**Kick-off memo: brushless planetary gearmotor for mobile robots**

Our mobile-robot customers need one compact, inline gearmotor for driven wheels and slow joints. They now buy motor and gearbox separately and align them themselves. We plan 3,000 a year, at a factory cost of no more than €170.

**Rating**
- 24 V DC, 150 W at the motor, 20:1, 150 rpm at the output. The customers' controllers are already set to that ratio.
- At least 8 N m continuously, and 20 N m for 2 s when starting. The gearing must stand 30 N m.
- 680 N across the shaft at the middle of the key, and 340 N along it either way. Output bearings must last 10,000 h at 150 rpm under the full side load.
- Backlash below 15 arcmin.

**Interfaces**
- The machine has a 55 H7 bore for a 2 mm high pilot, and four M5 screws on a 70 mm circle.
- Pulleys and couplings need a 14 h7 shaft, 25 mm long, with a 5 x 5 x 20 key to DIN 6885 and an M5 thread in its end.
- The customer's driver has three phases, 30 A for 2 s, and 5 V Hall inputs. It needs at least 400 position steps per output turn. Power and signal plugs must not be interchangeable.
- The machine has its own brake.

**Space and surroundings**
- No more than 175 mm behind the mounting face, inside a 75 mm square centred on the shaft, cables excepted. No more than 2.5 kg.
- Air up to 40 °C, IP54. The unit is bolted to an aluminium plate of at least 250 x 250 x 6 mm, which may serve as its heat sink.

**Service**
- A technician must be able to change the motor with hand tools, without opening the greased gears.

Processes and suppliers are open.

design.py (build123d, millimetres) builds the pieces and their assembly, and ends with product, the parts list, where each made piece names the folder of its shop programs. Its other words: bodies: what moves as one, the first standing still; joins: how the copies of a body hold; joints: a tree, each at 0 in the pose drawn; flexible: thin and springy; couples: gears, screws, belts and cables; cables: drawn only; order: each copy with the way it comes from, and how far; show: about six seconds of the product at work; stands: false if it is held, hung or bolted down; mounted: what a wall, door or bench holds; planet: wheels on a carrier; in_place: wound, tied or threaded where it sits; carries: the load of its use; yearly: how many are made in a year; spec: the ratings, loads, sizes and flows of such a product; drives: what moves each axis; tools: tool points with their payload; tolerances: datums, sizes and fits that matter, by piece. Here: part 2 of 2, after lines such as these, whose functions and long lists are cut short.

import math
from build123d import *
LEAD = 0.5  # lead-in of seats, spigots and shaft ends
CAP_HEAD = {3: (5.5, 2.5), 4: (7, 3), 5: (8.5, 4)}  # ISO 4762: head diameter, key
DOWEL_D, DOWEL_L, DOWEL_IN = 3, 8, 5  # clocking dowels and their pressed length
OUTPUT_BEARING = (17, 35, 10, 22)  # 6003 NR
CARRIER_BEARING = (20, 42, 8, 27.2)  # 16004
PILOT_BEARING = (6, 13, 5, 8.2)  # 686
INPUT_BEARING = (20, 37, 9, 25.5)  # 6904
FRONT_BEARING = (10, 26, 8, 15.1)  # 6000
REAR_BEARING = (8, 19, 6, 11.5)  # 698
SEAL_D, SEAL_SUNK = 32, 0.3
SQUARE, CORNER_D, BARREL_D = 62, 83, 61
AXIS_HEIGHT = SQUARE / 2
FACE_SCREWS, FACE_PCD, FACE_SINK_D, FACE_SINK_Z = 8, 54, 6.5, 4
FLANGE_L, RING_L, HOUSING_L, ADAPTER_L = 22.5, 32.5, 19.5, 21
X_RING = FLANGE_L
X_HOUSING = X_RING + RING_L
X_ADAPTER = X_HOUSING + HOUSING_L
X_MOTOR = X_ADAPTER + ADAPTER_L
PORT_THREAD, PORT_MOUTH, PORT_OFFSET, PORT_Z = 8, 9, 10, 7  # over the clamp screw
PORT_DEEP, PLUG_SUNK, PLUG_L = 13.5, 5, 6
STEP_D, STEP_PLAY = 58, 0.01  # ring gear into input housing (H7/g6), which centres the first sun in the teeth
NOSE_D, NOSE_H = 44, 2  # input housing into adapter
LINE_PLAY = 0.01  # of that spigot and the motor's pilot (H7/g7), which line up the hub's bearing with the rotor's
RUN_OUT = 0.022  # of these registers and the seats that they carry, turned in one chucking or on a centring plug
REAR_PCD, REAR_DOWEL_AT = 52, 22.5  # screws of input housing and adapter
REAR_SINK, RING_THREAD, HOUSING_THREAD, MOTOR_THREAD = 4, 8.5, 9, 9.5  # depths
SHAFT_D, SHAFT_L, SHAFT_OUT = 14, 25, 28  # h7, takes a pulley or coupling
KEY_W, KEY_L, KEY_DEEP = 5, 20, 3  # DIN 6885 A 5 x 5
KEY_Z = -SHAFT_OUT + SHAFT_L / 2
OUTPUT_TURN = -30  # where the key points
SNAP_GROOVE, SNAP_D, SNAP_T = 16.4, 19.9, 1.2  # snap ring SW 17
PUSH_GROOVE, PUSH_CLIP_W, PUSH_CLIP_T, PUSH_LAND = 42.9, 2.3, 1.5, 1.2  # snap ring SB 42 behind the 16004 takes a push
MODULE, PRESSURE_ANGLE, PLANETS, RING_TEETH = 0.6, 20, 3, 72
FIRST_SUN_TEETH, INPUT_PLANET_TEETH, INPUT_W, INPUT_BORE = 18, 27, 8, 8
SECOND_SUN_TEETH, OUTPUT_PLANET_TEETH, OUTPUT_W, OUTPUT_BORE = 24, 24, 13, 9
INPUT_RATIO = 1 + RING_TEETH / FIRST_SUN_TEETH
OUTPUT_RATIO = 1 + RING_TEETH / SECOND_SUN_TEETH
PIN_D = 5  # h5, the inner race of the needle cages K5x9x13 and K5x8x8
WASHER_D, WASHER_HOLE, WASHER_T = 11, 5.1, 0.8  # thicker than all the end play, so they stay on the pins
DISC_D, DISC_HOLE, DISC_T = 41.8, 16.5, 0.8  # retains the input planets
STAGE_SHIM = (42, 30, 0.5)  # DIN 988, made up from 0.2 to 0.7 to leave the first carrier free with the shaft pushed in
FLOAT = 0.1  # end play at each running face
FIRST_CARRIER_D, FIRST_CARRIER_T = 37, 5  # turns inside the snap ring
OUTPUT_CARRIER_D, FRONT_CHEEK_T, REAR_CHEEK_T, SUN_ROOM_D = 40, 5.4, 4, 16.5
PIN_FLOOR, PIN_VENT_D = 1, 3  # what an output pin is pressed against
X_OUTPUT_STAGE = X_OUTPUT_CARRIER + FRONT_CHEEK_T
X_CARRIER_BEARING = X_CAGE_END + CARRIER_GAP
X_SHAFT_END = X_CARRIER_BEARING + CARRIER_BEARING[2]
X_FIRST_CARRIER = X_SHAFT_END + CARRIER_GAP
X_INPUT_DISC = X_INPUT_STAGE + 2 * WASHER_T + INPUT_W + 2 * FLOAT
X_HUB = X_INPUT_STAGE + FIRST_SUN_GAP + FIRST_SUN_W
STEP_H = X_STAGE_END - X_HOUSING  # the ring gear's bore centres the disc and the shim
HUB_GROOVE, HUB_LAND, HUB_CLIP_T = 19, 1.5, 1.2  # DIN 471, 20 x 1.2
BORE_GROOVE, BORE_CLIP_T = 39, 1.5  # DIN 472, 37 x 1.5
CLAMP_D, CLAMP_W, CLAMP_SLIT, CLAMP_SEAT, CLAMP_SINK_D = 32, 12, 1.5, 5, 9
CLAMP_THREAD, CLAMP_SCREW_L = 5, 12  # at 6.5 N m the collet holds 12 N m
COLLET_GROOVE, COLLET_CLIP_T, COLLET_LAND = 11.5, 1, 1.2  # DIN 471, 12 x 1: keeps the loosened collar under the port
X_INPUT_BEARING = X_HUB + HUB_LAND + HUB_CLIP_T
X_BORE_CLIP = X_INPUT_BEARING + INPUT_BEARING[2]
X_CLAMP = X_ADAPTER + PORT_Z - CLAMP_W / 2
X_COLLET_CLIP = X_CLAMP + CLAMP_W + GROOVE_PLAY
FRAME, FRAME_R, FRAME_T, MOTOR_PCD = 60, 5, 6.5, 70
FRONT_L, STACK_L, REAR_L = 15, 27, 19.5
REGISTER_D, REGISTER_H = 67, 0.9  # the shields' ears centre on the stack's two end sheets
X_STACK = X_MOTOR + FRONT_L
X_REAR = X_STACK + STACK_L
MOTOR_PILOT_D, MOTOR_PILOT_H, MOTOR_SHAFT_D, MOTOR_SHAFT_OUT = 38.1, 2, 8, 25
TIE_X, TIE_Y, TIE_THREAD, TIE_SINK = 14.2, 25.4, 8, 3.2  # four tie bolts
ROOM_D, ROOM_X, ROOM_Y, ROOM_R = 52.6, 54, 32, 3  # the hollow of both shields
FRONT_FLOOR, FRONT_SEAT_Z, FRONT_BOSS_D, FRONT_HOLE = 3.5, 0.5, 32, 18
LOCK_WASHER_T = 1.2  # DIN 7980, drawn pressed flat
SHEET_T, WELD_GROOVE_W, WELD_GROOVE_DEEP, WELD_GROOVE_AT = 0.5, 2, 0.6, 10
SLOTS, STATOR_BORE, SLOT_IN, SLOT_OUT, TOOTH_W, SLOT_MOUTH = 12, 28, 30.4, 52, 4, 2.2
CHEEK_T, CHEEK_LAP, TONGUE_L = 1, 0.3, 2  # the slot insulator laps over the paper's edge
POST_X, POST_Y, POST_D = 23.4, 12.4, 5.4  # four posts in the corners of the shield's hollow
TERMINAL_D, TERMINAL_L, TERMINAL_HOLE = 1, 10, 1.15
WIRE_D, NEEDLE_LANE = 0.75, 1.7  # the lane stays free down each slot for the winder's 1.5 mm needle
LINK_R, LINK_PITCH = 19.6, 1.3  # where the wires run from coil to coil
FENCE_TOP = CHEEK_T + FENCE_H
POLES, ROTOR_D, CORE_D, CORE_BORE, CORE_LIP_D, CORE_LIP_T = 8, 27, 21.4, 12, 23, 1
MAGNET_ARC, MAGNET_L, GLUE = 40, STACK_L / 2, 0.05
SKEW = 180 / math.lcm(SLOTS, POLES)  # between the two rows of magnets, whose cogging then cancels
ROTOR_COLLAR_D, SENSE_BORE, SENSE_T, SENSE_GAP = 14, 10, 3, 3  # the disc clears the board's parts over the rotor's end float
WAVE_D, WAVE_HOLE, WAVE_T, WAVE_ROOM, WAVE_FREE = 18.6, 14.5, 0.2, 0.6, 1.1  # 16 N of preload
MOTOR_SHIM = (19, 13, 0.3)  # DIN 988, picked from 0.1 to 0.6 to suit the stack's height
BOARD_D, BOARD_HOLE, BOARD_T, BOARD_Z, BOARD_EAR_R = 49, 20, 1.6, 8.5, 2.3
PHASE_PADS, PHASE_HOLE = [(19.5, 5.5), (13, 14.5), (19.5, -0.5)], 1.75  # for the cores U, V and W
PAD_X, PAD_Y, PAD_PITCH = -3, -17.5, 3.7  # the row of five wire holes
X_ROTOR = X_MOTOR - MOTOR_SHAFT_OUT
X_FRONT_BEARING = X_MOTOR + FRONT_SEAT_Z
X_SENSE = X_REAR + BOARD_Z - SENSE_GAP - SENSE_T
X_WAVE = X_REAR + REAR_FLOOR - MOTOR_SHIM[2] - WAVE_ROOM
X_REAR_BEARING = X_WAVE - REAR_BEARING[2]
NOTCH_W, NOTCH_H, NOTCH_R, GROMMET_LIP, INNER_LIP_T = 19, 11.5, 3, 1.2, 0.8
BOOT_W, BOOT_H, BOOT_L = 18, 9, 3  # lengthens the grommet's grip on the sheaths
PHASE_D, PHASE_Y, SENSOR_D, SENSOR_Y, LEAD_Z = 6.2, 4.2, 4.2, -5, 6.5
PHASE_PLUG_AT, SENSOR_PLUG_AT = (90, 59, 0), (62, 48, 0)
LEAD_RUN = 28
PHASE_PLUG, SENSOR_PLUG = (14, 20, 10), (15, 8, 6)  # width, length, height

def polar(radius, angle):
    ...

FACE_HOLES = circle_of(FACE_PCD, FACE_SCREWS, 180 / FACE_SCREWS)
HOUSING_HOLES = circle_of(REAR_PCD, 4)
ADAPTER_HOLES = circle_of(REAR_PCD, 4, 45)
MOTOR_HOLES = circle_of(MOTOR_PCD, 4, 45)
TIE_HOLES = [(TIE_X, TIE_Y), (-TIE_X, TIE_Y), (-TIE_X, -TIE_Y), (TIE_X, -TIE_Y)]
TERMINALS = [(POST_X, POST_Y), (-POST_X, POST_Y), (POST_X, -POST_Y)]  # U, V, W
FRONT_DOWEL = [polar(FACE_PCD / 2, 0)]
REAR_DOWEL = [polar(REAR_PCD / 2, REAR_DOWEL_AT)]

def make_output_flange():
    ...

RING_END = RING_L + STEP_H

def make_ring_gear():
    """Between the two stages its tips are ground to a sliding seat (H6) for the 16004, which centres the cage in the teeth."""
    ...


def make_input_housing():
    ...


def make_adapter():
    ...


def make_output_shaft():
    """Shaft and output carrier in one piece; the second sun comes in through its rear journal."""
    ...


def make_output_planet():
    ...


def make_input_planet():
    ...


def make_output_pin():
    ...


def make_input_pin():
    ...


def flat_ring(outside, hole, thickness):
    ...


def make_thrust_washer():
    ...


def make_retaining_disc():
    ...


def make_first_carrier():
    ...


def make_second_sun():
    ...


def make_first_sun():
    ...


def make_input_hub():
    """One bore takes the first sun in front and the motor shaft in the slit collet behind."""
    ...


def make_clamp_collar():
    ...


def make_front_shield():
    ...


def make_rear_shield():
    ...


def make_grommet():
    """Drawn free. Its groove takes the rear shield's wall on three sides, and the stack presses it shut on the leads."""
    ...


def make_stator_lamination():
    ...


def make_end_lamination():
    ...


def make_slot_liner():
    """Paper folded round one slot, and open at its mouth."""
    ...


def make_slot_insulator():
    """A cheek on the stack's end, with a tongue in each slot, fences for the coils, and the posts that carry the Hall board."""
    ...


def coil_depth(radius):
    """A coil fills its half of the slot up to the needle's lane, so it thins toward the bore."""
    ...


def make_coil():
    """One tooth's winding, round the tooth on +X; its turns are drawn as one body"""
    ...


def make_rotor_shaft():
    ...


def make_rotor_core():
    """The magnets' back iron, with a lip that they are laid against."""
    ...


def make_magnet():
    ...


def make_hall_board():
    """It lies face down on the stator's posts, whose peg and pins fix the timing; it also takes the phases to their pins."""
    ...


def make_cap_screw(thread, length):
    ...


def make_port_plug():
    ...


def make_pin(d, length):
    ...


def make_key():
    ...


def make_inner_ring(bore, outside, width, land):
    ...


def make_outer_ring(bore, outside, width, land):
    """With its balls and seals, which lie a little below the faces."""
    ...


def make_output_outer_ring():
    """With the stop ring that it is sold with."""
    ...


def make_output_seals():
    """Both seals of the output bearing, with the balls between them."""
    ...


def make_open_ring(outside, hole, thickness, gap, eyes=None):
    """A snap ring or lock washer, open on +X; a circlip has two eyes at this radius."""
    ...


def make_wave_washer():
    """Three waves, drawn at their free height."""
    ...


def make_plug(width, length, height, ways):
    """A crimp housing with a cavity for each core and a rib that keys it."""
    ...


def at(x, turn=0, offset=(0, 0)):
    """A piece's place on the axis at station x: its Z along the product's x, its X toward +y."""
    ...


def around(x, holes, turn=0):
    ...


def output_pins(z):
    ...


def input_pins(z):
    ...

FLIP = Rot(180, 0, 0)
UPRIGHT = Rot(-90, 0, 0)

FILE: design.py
SHEETS, END_SHEETS = round(STACK_L / SHEET_T), math.ceil(REGISTER_H / SHEET_T)
SHEET_STATIONS = [X_STACK + k * SHEET_T for k in range(SHEETS)]
PLANET_Z = WASHER_T + FLOAT / 2

if __name__ == "__main__":
    stator_sheet, end_sheet, insulator = make_stator_lamination(), make_end_lamination(), make_slot_insulator()
    output_planet, input_planet, thrust_washer = make_output_planet(), make_input_planet(), make_thrust_washer()
    output_pin, input_pin = make_output_pin(), make_input_pin()
    output_cage = flat_ring(OUTPUT_BORE, PIN_D, OUTPUT_W - 2 * FLOAT)
    input_cage = flat_ring(INPUT_BORE, PIN_D, INPUT_W - 2 * FLOAT)
    m3x16, m3x25, m3x50, m4x16 = (make_cap_screw(*size) for size in ((3, 16), (3, 25), (3, 50), (4, 16)))
    lock_washer = make_open_ring(CAP_HEAD[4][0], 4.1, LOCK_WASHER_T, 0.4)
    dowel, terminal = make_pin(DOWEL_D, DOWEL_L), make_pin(TERMINAL_D, TERMINAL_L)
    liner, coil, magnet = make_slot_liner(), make_coil(), make_magnet()
    x_pilot = X_OUTPUT_STAGE - PILOT_BEARING[2]
    assembly = Compound(children=[
        at(0) * make_output_flange(),  # Output flange-1
        at(X_RING) * make_ring_gear(),  # Ring gear-1
        at(X_HOUSING) * make_input_housing(),  # Input housing-1
        at(X_ADAPTER) * make_adapter(),  # Adapter-1
        *[place * FLIP * m3x25 for place in around(FACE_SINK_Z, FACE_HOLES)],  # Face screw
        *[place * m3x16 for place in around(X_ADAPTER - REAR_SINK, HOUSING_HOLES)],  # Housing screw
        *[place * m3x25 for place in around(X_MOTOR - REAR_SINK, ADAPTER_HOLES)],  # Adapter screw
        at(X_RING + DOWEL_IN, 0, *FRONT_DOWEL) * FLIP * dowel,  # Dowel-1
        at(X_RING + RING_END - DOWEL_IN, 0, *REAR_DOWEL) * dowel,  # Dowel-2
        at(X_ADAPTER + DOWEL_IN, 0, *REAR_DOWEL) * FLIP * dowel,  # Dowel-3
        at(X_ADAPTER + PORT_Z, 0, (PORT_OFFSET, SQUARE / 2 - PLUG_SUNK)) * UPRIGHT * make_port_plug(),  # Port plug-1
        at(0, OUTPUT_TURN) * make_output_shaft(),  # Output shaft-1
        at(KEY_Z, OUTPUT_TURN, (SHAFT_D / 2 - KEY_DEEP, 0)) * make_key(),  # Key-1
        at(-SNAP_T, OUTPUT_TURN) * make_open_ring(SNAP_D, SNAP_GROOVE, SNAP_T, 2),  # Snap ring-1
        at(0) * make_inner_ring(*OUTPUT_BEARING),  # Output bearing inner-1
        at(0) * make_output_outer_ring(),  # Output bearing outer-1
        at(SEAL_SUNK) * make_output_seals(),  # Output bearing seals-1
        at(X_CARRIER_BEARING) * make_inner_ring(*CARRIER_BEARING),  # Carrier bearing inner-1
        at(X_CARRIER_BEARING) * make_outer_ring(*CARRIER_BEARING),  # Carrier bearing outer-1
        at(X_SHAFT_END) * make_open_ring(PUSH_GROOVE, PUSH_GROOVE - 2 * PUSH_CLIP_W, PUSH_CLIP_T, 6),  # Carrier snap ring-1
        *[place * output_pin for place in output_pins(PIN_FLOOR - FRONT_CHEEK_T)],  # Output pin
        *[place * output_planet for place in output_pins(PLANET_Z)],  # Output planet
        *[place * output_cage for place in output_pins(PLANET_Z + FLOAT)],  # Output needle cage
        *[place * input_pin for place in input_pins(-FIRST_CARRIER_T)],  # Input pin
        *[place * input_planet for place in input_pins(PLANET_Z)],  # Input planet
        *[place * input_cage for place in input_pins(PLANET_Z + FLOAT)],  # Input needle cage
        *[place * thrust_washer for z in (0, WASHER_T + OUTPUT_W + FLOAT) for place in output_pins(z)],  # Thrust washer
        *[place * thrust_washer for z in (0, WASHER_T + INPUT_W + FLOAT) for place in input_pins(z)],  # Thrust washer
        at(X_INPUT_DISC) * make_retaining_disc(),  # Retaining disc-1
        at(X_INPUT_DISC + DISC_T) * flat_ring(*STAGE_SHIM),  # Stage shim-1
        at(x_pilot) * make_inner_ring(*PILOT_BEARING),  # Pilot bearing inner-1
        at(x_pilot) * make_outer_ring(*PILOT_BEARING),  # Pilot bearing outer-1
        at(X_OUTPUT_STAGE, OUTPUT_TURN + 180 / SECOND_SUN_TEETH) * make_second_sun(),  # Second sun-1
        at(X_FIRST_CARRIER) * make_first_carrier(),  # First carrier-1
        at(X_HUB) * make_first_sun(),  # First sun-1
        at(X_HUB) * make_input_hub(),  # Input hub-1
        at(X_INPUT_BEARING) * make_inner_ring(*INPUT_BEARING),  # Input bearing inner-1
        at(X_INPUT_BEARING) * make_outer_ring(*INPUT_BEARING),  # Input bearing outer-1
        at(X_HUB + HUB_LAND) * make_open_ring(HUB_GROOVE + 5, HUB_GROOVE, HUB_CLIP_T, 2, 11.8),  # Hub circlip-1
        at(X_BORE_CLIP) * make_open_ring(BORE_GROOVE, BORE_GROOVE - 7, BORE_CLIP_T, 7, 14.8),  # Bore circlip-1
        at(X_CLAMP) * make_clamp_collar(),  # Clamp collar-1
        at(X_COLLET_CLIP, 90) * make_open_ring(COLLET_GROOVE + 3.5, COLLET_GROOVE, COLLET_CLIP_T, 1.5, 7.4),  # Collar circlip-1
        at(X_ADAPTER + PORT_Z, 0, (PORT_OFFSET, CLAMP_SEAT)) * UPRIGHT * make_cap_screw(CLAMP_THREAD, CLAMP_SCREW_L),  # Clamp screw-1
        at(X_MOTOR) * make_front_shield(),  # Front shield-1
        at(X_REAR) * make_rear_shield(),  # Rear shield-1
        *[place * lock_washer for place in around(X_MOTOR + FRAME_T, MOTOR_HOLES)],  # Lock washer
        *[place * m4x16 for place in around(X_MOTOR + FRAME_T + LOCK_WASHER_T, MOTOR_HOLES)],  # Motor screw
        *[place * m3x50 for place in around(X_REAR + REAR_L - TIE_SINK, TIE_HOLES)],  # Tie bolt
        *[at(x) * stator_sheet for x in SHEET_STATIONS[END_SHEETS:-END_SHEETS]],  # Stator lamination
        *[at(x) * end_sheet for x in SHEET_STATIONS[:END_SHEETS] + SHEET_STATIONS[-END_SHEETS:]],  # End lamination
        *[at(X_STACK, k * 360 / SLOTS) * liner for k in range(SLOTS)],  # Slot liner
        at(X_STACK) * FLIP * insulator,  # Slot insulator-1
        at(X_REAR) * insulator,  # Slot insulator-2
        *[at(X_STACK + STACK_L / 2, k * 360 / SLOTS) * coil for k in range(SLOTS)],  # Coil
        *[place * terminal for place in around(X_REAR + CHEEK_T, TERMINALS)],  # Terminal pin
        at(X_ROTOR) * make_rotor_shaft(),  # Rotor shaft-1
        at(X_STACK) * make_rotor_core(),  # Rotor core-1
        *[at(X_STACK + row * MAGNET_L, k * 360 / POLES + row * SKEW) * magnet for row in (0, 1) for k in range(POLES)],  # Magnet
        at(X_SENSE) * flat_ring(ROTOR_D, SENSE_BORE, SENSE_T),  # Sensing magnet-1
        at(X_FRONT_BEARING) * make_inner_ring(*FRONT_BEARING),  # Front bearing inner-1
        at(X_FRONT_BEARING) * make_outer_ring(*FRONT_BEARING),  # Front bearing outer-1
        at(X_REAR_BEARING) * make_inner_ring(*REAR_BEARING),  # Rear bearing inner-1
        at(X_REAR_BEARING) * make_outer_ring(*REAR_BEARING),  # Rear bearing outer-1
        at(X_WAVE + (WAVE_ROOM - WAVE_T) / 2) * make_wave_washer(),  # Wave washer-1
        at(X_WAVE + WAVE_ROOM) * flat_ring(*MOTOR_SHIM),  # Motor shim-1
        at(X_REAR + BOARD_Z + BOARD_T) * FLIP * make_hall_board(),  # Hall board-1
        at(X_REAR) * make_grommet(),  # Grommet-1
        Pos(PHASE_PLUG_AT) * Rot(0, 0, 90) * make_plug(*PHASE_PLUG, 3),  # Phase plug-1
        Pos(SENSOR_PLUG_AT) * Rot(0, 0, 90) * make_plug(*SENSOR_PLUG, 5),  # Sensor plug-1
    ])


# ================================================================ wiring
def wire(d, finish, corners, radius):
    """A cable along straight runs between corners, bent to this radius at each."""
    corners = [Vector(corner) for corner in corners]
    ways = [(b - a).normalized() for a, b in zip(corners, corners[1:])]
    through = [(corners[0], ways[0])]
    for corner, before, after in zip(corners[1:], ways, ways[1:]):
        reach = radius * math.tan(math.radians(before.get_angle(after)) / 2)
        through += [(corner - before * reach, before), (corner + after * reach, after)]
    through.append((corners[-1], ways[-1]))
    return {"d": d, "finish": finish, "through": [["frame", tuple(point), tuple(way)] for point, way in through]}


def in_rear(y, z, depth):
    """A point in the rear shield, from the axis and from the stack's end."""
    return X_REAR + depth, y, AXIS_HEIGHT + z


def lead(d, z, plug_at, plug):
    """A sheathed lead down to its plug; the sheath is gripped and bonded in the grommet, which relieves the cores."""
    x, y, height, bend = plug_at[0], plug_at[1], plug[2] / 2, 3.2 * d
    out = FRAME / 2 + GROMMET_LIP + BOOT_L + bend
    corners = [in_rear(ROOM_X / 2, z, LEAD_Z), in_rear(out, z, LEAD_Z), (X_REAR - LEAD_RUN, y, height), (x, y, height)]
    return wire(d, "black plastic", corners, bend)


def phase_cores():
    """U, V and W from the end of the sheath onto the board; each one's stripped end is bent down through its hole."""
    d, cores = 1.9, []
    for (colour, dz, dx), pad in zip((("red", 0, 1), ("yellow", 1.1, -0.7), ("black", -1.1, -0.7)), PHASE_PADS):
        start = [in_rear(y, PHASE_Y + dz, LEAD_Z + dx) for y in (ROOM_X / 2, POST_X)]
        cores.append(wire(d, f"{colour} plastic", [*start, in_rear(*pad, BOARD_Z - d / 2)], 6))
    return cores


def sensor_cores():
    """5 V, ground and the three signals, from the sheath to the board's holes; they are tacked down clear of the sensing magnet."""
    cores = []
    for k, colour in enumerate(("red", "black", "blue", "green", "white")):
        dz, dx = polar(1.1, 72 * k)
        pad, low = (PAD_X + k * PAD_PITCH, PAD_Y), BOARD_Z - 3.6
        corners = [
            in_rear(ROOM_X / 2, SENSOR_Y + dz, LEAD_Z + dx),
            in_rear(21 + k / 2, SENSOR_Y + dz, LEAD_Z + dx),
            *([in_rear(*polar(LINK_R + k / 2, -55), low)] if k < 3 else []),
            in_rear(*pad, low),
            in_rear(*pad, BOARD_Z),
        ]
        cores.append(wire(0.9, f"{colour} plastic", corners, 2.8))
    return cores


def coil_wires():
    """Each branch of the delta (U to V, V to W, W to U): terminal pin, four coils linked round the front end, next pin."""
    wires = []
    for k, first in enumerate((30, 150, 270)):
        r = LINK_R + k * LINK_PITCH
        top = CHEEK_T + coil_depth(r)
        for start in (first, first - 90, first - 180):
            heights = [(5, top), *((a, FENCE_TOP + 1) for a in (16, 35, 55, 74)), (85, top)]
            wires.append([in_rear(*polar(r, start - a), -STACK_L - height) for a, height in heights])
        for tooth, (x, y), wrap in ((first, TERMINALS[k], 1), (first + 90, TERMINALS[(k + 1) % 3], 2.5)):
            turn = (math.degrees(math.atan2(y, x)) - tooth + 180) % 360 - 180
            steps = round(abs(turn) / 20)
            over = [in_rear(*polar(r, tooth + turn * n / (steps + 0.5)), top + 1) for n in range(1, steps + 1)]
            wires.append([in_rear(*polar(r, tooth), top), *over, in_rear(x, y, FENCE_TOP + wrap)])
    return [wire(WIRE_D, "copper", corners, 2.5) for corners in wires]


# ================================================================ product
def copies(name, count, first=1):
    return [f"{name}-{k}" for k in range(first, first + count)]


def made(name, material, finish):
    return {name: {"folder": name.lower().replace(" ", "_"), "material": material, "finish": finish}}


def hinge(name, on, place):
    return {"name": name, "type": "hinge", "on": on, "moves": name, "at": tuple(place.position), "axis": [1, 0, 0]}


def from_front(*names, travel=30):
    return {"put": list(names), "from": [-1, 0, 0], "travel": travel}


def from_rear(*names, travel=30):
    return {"put": list(names), "from": [1, 0, 0], "travel": travel}


def rings(bearing):
    return [f"{bearing} bearing inner-1", f"{bearing} bearing outer-1"]


def output_planet_set(k):
    """A planet with its needles, which are packed into its bore with grease."""
    return {"group": f"planet set {k}", "steps": [{"put": [f"Output planet-{k}"]}, from_rear(f"Output needle cage-{k}")]}


def through_window(k):
    """The cage stands upright: the front washer is laid in the window, the planet slid onto it, the rear washer slid in above."""
    way = [0, *polar(1, OUTPUT_TURN + (k - 1) * 360 / PLANETS)]
    stack = [f"Thrust washer-{k}", f"@planet set {k}", f"Thrust washer-{k + PLANETS}"]
    return [{"put": [name], "from": way, "travel": 20} for name in stack]


def in_line(face, register, register_fit, seat, *others):
    """A piece between the hub's bearing and the rotor's: the face and register that it sits on, and the seat that runs true to them."""
    features = [{"at": point, "size": fit, "position": RUN_OUT} for point, fit in ((register, register_fit), (seat, "H7"))]
    return {"datums": [face, register], "features": [*features, *others]}


STACK = [
    *copies("End lamination", END_SHEETS),
    *copies("Stator lamination", SHEETS - 2 * END_SHEETS),
    *copies("End lamination", END_SHEETS, END_SHEETS + 1),
]
EACH = range(1, PLANETS + 1)
TERMINAL_PINS = copies("Terminal pin", len(TERMINALS))
# The rating is continuous on a 250 x 250 x 6 aluminium plate in air of 40 C: 21 W in the copper, 5 W in the iron and 12 W
# in the gears bring the case to about 80 C and the class F winding to 95 C. The driver allows the peak for 2 s.
RATIO, EFFICIENCY, MOTOR_RATED, MOTOR_PEAK, MOTOR_RPM = INPUT_RATIO * OUTPUT_RATIO, 0.92, 0.48, 1.43, 3000
SEALED_6003 = {"bought": "sealed ball bearing 6003-2RS NR 17x35x10, with stop ring", "material": "steel"}
OPEN_16004 = {"bought": "ball bearing 16004 20x42x8", "material": "steel", "finish": "steel"}
SEALED_6904 = {"bought": "sealed ball bearing 6904-2RS C3 20x37x9", "material": "steel", "finish": "steel"}
CLIP = {"material": "spring steel", "finish": "blackened steel", "flexible": True}

product = {
    "name": "Brushless planetary gearmotor, 60 frame, 24 V 150 W, 20:1",
    "yearly": 3000,
    "pieces": {
        **made("Output flange", "aluminium 6061-T6", "aluminium"),
        **made("Ring gear", "alloy steel 42CrMo4", "blackened steel"),
        **made("Input housing", "aluminium 6061-T6", "aluminium"),
        **made("Adapter", "aluminium 6061-T6", "aluminium"),
        **made("Output shaft", "alloy steel 42CrMo4", "steel"),
        **made("Output planet", "case-hardening steel 16MnCr5", "steel"),
        **made("Input planet", "case-hardening steel 16MnCr5", "steel"),
        **made("Output pin", "bearing steel 100Cr6", "steel"),
        **made("Input pin", "bearing steel 100Cr6", "steel"),
        **made("Thrust washer", "spring steel", "steel"),
        **made("Retaining disc", "spring steel", "steel"),
        **made("First carrier", "alloy steel 42CrMo4", "steel"),
        **made("Second sun", "case-hardening steel 16MnCr5", "steel"),
        **made("First sun", "case-hardening steel 16MnCr5", "steel"),
        **made("Input hub", "alloy steel 42CrMo4", "steel"),
        **made("Clamp collar", "alloy steel 42CrMo4", "blackened steel"),
        **made("Front shield", "aluminium A380", "black paint"),
        **made("Rear shield", "aluminium A380", "black paint"),
        # The strip is bought with a weldable C5 insulating coat on both faces
        **made("Stator lamination", "electrical steel M400-50A", "#26292b paint"),
        **made("End lamination", "electrical steel M400-50A", "#26292b paint"),
        **made("Slot insulator", "PA6-GF30", "white plastic"),
        **made("Rotor shaft", "steel C45", "steel"),
        **made("Rotor core", "free-cutting steel 11SMnPb30", "steel"),
        **made("Hall board", "FR4", "green plastic"),
        **made("Grommet", "rubber NBR", "black rubber"),
        # Every screw goes in with medium thread locker, and the port plug with thread sealant
        "Face screw": {"bought": "ISO4762 M3x25", "finish": "blackened steel"},
        "Housing screw": {"bought": "ISO4762 M3x16", "finish": "blackened steel"},
        "Adapter screw": {"bought": "ISO4762 M3x25", "finish": "blackened steel"},
        "Clamp screw": {"bought": "ISO4762 M5x12", "finish": "blackened steel"},
        "Motor screw": {"bought": "ISO4762 M4x16", "finish": "zinc steel"},
        "Tie bolt": {"bought": "ISO4762 M3x50", "finish": "blackened steel"},
        "Port plug": {"bought": "ISO4026 M8x6", "finish": "blackened steel"},
        "Dowel": {"bought": "ISO2338 3x8"},
        "Lock washer": {"bought": "spring lock washer DIN 7980 4", "material": "spring steel", "finish": "zinc steel"},
        "Key": {"bought": "parallel key DIN 6885 A 5x5x20", "material": "steel C45", "finish": "steel"},
        "Stage shim": {"bought": "shim ring DIN 988 30x42x0.5", "material": "steel", "finish": "steel"},
        "Motor shim": {"bought": "shim ring DIN 988 13x19x0.3", "material": "steel", "finish": "steel"},
        "Snap ring": {"bought": "snap ring circlip SW 17", **CLIP},
        "Carrier snap ring": {"bought": "snap ring circlip SB 42", **CLIP},
        "Collar circlip": {"bought": "circlip DIN 471 12x1", **CLIP},
        "Hub circlip": {"bought": "circlip DIN 471 20x1.2", **CLIP},
        "Bore circlip": {"bought": "circlip DIN 472 37x1.5", **CLIP},
        "Wave washer": {"bought": "wave spring washer 18.6x14.5x0.2, free height 1.1", **CLIP},
        "Output bearing inner": {**SEALED_6003, "finish": "steel", "grams": 11},
        "Output bearing outer": {**SEALED_6003, "finish": "steel", "grams": 19},
        "Output bearing seals": {**SEALED_6003, "finish": "#3c4144 plastic", "grams": 11},
        "Carrier bearing inner": {**OPEN_16004, "grams": 15},
        "Carrier bearing outer": {**OPEN_16004, "grams": 35},
        "Input bearing inner": {**SEALED_6904, "grams": 11},
        "Input bearing outer": {**SEALED_6904, "grams": 26},
        "Pilot bearing inner": {"bought": "BEARING 686"},
        "Pilot bearing outer": {"bought": "BEARING 686"},
        "Front bearing inner": {"bought": "BEARING 6000"},
        "Front bearing outer": {"bought": "BEARING 6000"},
        "Rear bearing inner": {"bought": "BEARING 698"},
        "Rear bearing outer": {"bought": "BEARING 698"},
        "Output needle cage": {"bought": "needle roller bearing cage K5x9x13", "material": "steel", "finish": "steel", "grams": 2.2},
        "Input needle cage": {"bought": "needle roller bearing cage K5x8x8", "material": "steel", "finish": "steel", "grams": 0.8},
        # Only the paper and the wire are bought: an inserter cuts and folds the one into the slots, a needle winder lays
        # the other on the teeth, and the stator is then varnished
        "Slot liner": {"bought": "slot insulation paper DMD 0.25 mm, class F", "material": "PET", "finish": "white plastic", "flexible": True},
        "Coil": {"bought": "enamelled copper wire 0.75 mm, class F, 23 turns, 24 V 8.5 A", "material": "copper", "finish": "copper", "grams": 6.8},
        "Terminal pin": {"bought": "solder terminal pin 1x10", "material": "brass", "finish": "brass"},
        "Magnet": {"bought": "NdFeB N38SH arc magnet 27x21.5x13.5, 40 degrees", "material": "steel", "finish": "nickel", "grams": 2.35},
        "Sensing magnet": {"bought": "bonded NdFeB ring magnet 27x10x3, 8 poles", "material": "steel", "finish": "dark grey plastic", "grams": 8.5},
        "Phase plug": {"bought": "keyed connector, 3 ways, 24 V DC 15 A, 30 A peak", "material": "PA6", "finish": "white plastic", "grams": 4},
        "Sensor plug": {"bought": "keyed connector JST XH, 5 ways, 5 V DC", "material": "PA6", "finish": "white plastic", "grams": 1},
    },
    "bodies": {
        "frame": ["Output flange-1"],
        "output": [
            "Output shaft-1", "Key-1", "Snap ring-1", "Pilot bearing outer-1",
            "Output bearing inner-1", "Carrier bearing inner-1", *copies("Output pin", PLANETS),
            *copies("Output needle cage", PLANETS), *copies("Thrust washer", 2 * PLANETS),
        ],
        "first carrier": [
            "First carrier-1", "Second sun-1", "Pilot bearing inner-1", *copies("Input pin", PLANETS),
            *copies("Input needle cage", PLANETS), *copies("Thrust washer", 2 * PLANETS, 2 * PLANETS + 1),
        ],
        "rotor": [
            "Rotor shaft-1", "Rotor core-1", *copies("Magnet", 2 * POLES), "Sensing magnet-1",
            "Front bearing inner-1", "Rear bearing inner-1", "Input bearing inner-1",
            "Input hub-1", "Hub circlip-1", "First sun-1", "Clamp collar-1", "Clamp screw-1", "Collar circlip-1",
        ],
        **{f"output planet {k}": [f"Output planet-{k}"] for k in EACH},
        **{f"input planet {k}": [f"Input planet-{k}"] for k in EACH},
    },

    "joins": [
        ["Dowel-1", "Ring gear-1", "press"],
        ["Dowel-2", "Ring gear-1", "press"],
        ["Dowel-3", "Adapter-1", "press"],
        ["Key-1", "Output shaft-1", "press"],
        ["Output bearing inner-1", "Output shaft-1", "press"],
        ["Output bearing outer-1", "Output flange-1", "press"],
        ["Carrier bearing inner-1", "Output shaft-1", "press"],
        *[[pin, "Output shaft-1", "press"] for pin in copies("Output pin", PLANETS)],
        *[[pin, "First carrier-1", "press"] for pin in copies("Input pin", PLANETS)],
        ["Pilot bearing outer-1", "Output shaft-1", "press"],
        ["Second sun-1", "First carrier-1", "press"],
        ["First sun-1", "Input hub-1", "press"],
        ["Input bearing inner-1", "Input hub-1", "press"],
        ["Clamp collar-1", "Input hub-1", "clamp"],
        ["Input hub-1", "Rotor shaft-1", "clamp"],
        ["Rotor core-1", "Rotor shaft-1", "press"],
        ["Front bearing inner-1", "Rotor shaft-1", "press"],
        ["Rear bearing inner-1", "Rotor shaft-1", "press"],
        ["Sensing magnet-1", "Rotor shaft-1", "glue"],  # magnetised in place, its poles midway between the two rows
        *[[magnet, "Rotor core-1", "glue"] for magnet in copies("Magnet", 2 * POLES)],  # spaced by a jig
        *[[a, b, "weld"] for a, b in zip(STACK, STACK[1:])],  # eight seams down the grooves, listed sheet by sheet
        *[[coil, "Slot insulator-2", "linked"] for coil in copies("Coil", SLOTS)],
        *[[pin, "Slot insulator-2", "glue"] for pin in TERMINAL_PINS],
        *[["Hall board-1", pin, "solder"] for pin in TERMINAL_PINS],
    ],
    "joints": [
        hinge("output", "frame", at(OUTPUT_BEARING[2] / 2)),
        hinge("first carrier", "frame", at(X_OUTPUT_STAGE)),
        hinge("rotor", "frame", at(X_FRONT_BEARING)),
        *[hinge(f"output planet {k}", "output", place) for k, place in zip(EACH, output_pins(OUTPUT_W / 2))],
        *[hinge(f"input planet {k}", "first carrier", place) for k, place in zip(EACH, input_pins(INPUT_W / 2))],
    ],
    "couples": [
        {"follows": "first carrier", "drive": "output", "ratio": OUTPUT_RATIO, "between": ["Second sun-1", "Output planet-1"], "planet": True},
        {"follows": "rotor", "drive": "first carrier", "ratio": INPUT_RATIO, "between": ["First sun-1", "Input planet-1"], "planet": True},
        *[
            {"follows": f"{stage.lower()} planet {k}", "drive": carrier, "ratio": -RING_TEETH / teeth,
             "between": [f"{stage} planet-{k}", "Ring gear-1"], "planet": True}
            for stage, carrier, teeth in (("Output", "output", OUTPUT_PLANET_TEETH), ("Input", "first carrier", INPUT_PLANET_TEETH))
            for k in EACH
        ],
    ],
    "tolerances": {
        "Input housing": in_line(
            [0, -NOSE_D / 2 - LEAD, HOUSING_L], [(NOSE_D - LINE_PLAY) / 2, 0, HOUSING_L + NOSE_H / 2], "h7",
            [INPUT_BEARING[1] / 2, 0, X_INPUT_BEARING + INPUT_BEARING[2] / 2 - X_HOUSING],
            {"at": [STEP_D / 2, 0, STEP_H / 2], "size": "H7"},
        ),
        "Adapter": in_line(
            [0, -REAR_PCD / 2, 0], [NOSE_D / 2, 0, NOSE_H / 2], "H7",
            [-MOTOR_PILOT_D / 2, 0, ADAPTER_L - MOTOR_PILOT_H / 2],
        ),
        "Front shield": in_line(
            [0, -REAR_PCD / 2, 0], [(MOTOR_PILOT_D - LINE_PLAY) / 2, 0, -MOTOR_PILOT_H / 2], "h7",
            [FRONT_BEARING[1] / 2, 0, FRONT_SEAT_Z + FRONT_BEARING[2] / 2],
        ),
    },
    "drives": [{
        "joint": "output", "by": ["Coil-1", "Magnet-1"], "brake": False, "speed": 6 * MOTOR_RPM / RATIO,
        "rated": round(MOTOR_RATED * RATIO * EFFICIENCY, 1), "peak": round(MOTOR_PEAK * RATIO * EFFICIENCY),
    }],
    "tools": [{"on": "Output shaft-1", "at": [KEY_Z, 0, AXIS_HEIGHT], "payload_kg": 69}],  # the rated 680 N across the shaft
    # Motor rail: 24 V, 7.5 A from the external driver, which has the fuse and trips on overcurrent and on I2t; the phases
    #   carry 8.5 A rated and 26 A peak. The phase lead (3 x 1 mm2; red U, yellow V, black W) runs from the phase plug to the
    #   Hall board, whose copper leads on to three terminal pins; four coils in series run from each pin to the next.
    # Sensor rail: 5 V, 20 mA from the driver. The sensor lead (5 x 0.14 mm2; red 5 V, black ground, blue U, green V
    #   and white W to the driver's Hall inputs) runs from the sensor plug to the Hall board.
    # There is no brake, fan or stop button: the machine's stop circuit cuts the driver's supply.
    "cables": [
        lead(PHASE_D, PHASE_Y, PHASE_PLUG_AT, PHASE_PLUG),
        lead(SENSOR_D, SENSOR_Y, SENSOR_PLUG_AT, SENSOR_PLUG),
        *phase_cores(),
        *sensor_cores(),
        *coil_wires(),
    ],
    "order": [
        {"group": "stator", "steps": [
            {"put": STACK[:1]},
            *[from_rear(sheet, travel=5) for sheet in STACK[1:]],
            from_rear(*copies("Slot liner", SLOTS)),
            from_front("Slot insulator-1"),
            from_rear("Slot insulator-2"),
            from_rear(*TERMINAL_PINS),
            *[{"put": [coil], "in_place": "wound"} for coil in copies("Coil", SLOTS)],
        ]},
        {"group": "rotor", "steps": [
            {"put": ["Rotor shaft-1"]},
            from_rear("Rotor core-1", travel=50),
            from_rear(*copies("Magnet", POLES), travel=50),
            from_rear(*copies("Magnet", POLES, POLES + 1), travel=50),
            from_rear("Sensing magnet-1"),
            from_front(*rings("Front"), travel=40),
            from_rear(*rings("Rear")),
        ]},
        # Both leads go through the grommet and are soldered into the board.
        {"group": "harness", "steps": [{"put": ["Hall board-1"]}, {"put": ["Grommet-1"], "from": [0, 1, 0], "travel": 10}]},
        {"group": "rear end", "steps": [
            {"put": ["Rear shield-1"]},
            from_front("Motor shim-1"),
            from_front("Wave washer-1"),
        ]},
        {"group": "motor", "steps": [
            {"put": ["Front shield-1"]},
            from_rear("@stator"),
            from_rear("@rotor", travel=80),
            from_rear("@harness"),  # soldered to the pins in the open; nothing is fast to the rear shield
            from_rear("@rear end"),
            from_rear(*copies("Tie bolt", 4), travel=60),
        ]},
        *map(output_planet_set, EACH),
        {"group": "output carrier", "steps": [
            {"put": ["Output shaft-1"]},
            from_rear(*rings("Pilot"), travel=40),
            *[step for k in EACH for step in (*through_window(k), from_rear(f"Output pin-{k}", travel=40))],
            from_rear(*rings("Carrier")),
        ]},
        {"group": "ring", "steps": [{"put": ["Ring gear-1"]}, from_front("Dowel-1"), from_rear("Dowel-2")]},
        {"group": "first carrier", "steps": [
            {"put": ["First carrier-1"]},
            from_front("Second sun-1"),
            from_rear(*copies("Input pin", PLANETS)),
        ]},
        {"group": "hub", "steps": [
            {"put": ["Input hub-1"]},
            from_front("First sun-1"),
            from_front(*rings("Input")),
            from_front("Hub circlip-1"),
        ]},
        {"group": "input end", "steps": [{"put": ["Input housing-1"]}, from_rear("@hub", travel=40), from_rear("Bore circlip-1")]},
        {"group": "collar", "steps": [{"put": ["Clamp collar-1"]}, {"put": ["Clamp screw-1"], "from": [0, 0, 1], "travel": 30}]},
        {"group": "adapter", "steps": [{"put": ["Adapter-1"]}, from_front("Dowel-3")]},
        {"put": ["Output flange-1"]},
        from_rear(*rings("Output"), "Output bearing seals-1"),
        from_rear("@output carrier", travel=60),  # a sleeve backs the inner ring from the front
        from_front("Snap ring-1", travel=35),
        from_rear("@ring", travel=40),
        from_front(*copies("Face screw", FACE_SCREWS), travel=40),
        from_rear("Carrier snap ring-1"),
        from_rear("@first carrier", travel=55),
        from_rear(*copies("Thrust washer", PLANETS, 2 * PLANETS + 1)),
        from_rear(*copies("Input needle cage", PLANETS)),
        from_rear(*copies("Input planet", PLANETS)),
        from_rear(*copies("Thrust washer", PLANETS, 3 * PLANETS + 1)),
        from_rear("Retaining disc-1"),
        from_rear("Stage shim-1"),
        from_rear("@input end"),
        from_rear(*copies("Housing screw", 4)),
        from_rear("@collar"),
        from_rear("Collar circlip-1"),
        from_rear("@adapter"),
        from_rear(*copies("Adapter screw", 4)),
        from_rear("@motor"),
        from_rear(*copies("Lock washer", 4), travel=60),
        from_rear(*copies("Motor screw", 4), travel=75),
        # The clamp screw, loose until now, is tightened through the port before the plug shuts it.
        {"put": ["Port plug-1"], "from": [0, 0, 1], "travel": 15},
        {"put": ["Key-1"], "from": [0, *polar(1, OUTPUT_TURN)], "travel": 10},
        {"put": ["Phase plug-1", "Sensor plug-1"], "from": [0, 0, 1], "travel": 20},  # crimped on the leads last
    ],
    "show": [
        {"move": {"output": 360}, "seconds": 4, "steady": True},
        {"move": {"output": 180}, "seconds": 1},
        {"move": {"output": 0}, "seconds": 1},
    ],
    "stands": False,
    "mounted": ["Output flange-1"],
    "carries": [
        {"on": ["Output shaft-1"], "newtons": 680},
        {"on": ["Output shaft-1"], "newtons": 340, "way": [1, 0, 0]},
    ],
    "spec": {
        "size": [185, None, 62],
        "grams": 2200,
        "volts": 24,
        "watts": 150,
        "ip": 54,
        "mates": [["Output flange-1", "PCD 70"], ["Output shaft-1", "M5"]],
        "loads": [{"joint": "output", "newton_metres": 30}],  # the gearbox's rating, above the motor's peak
    },
}
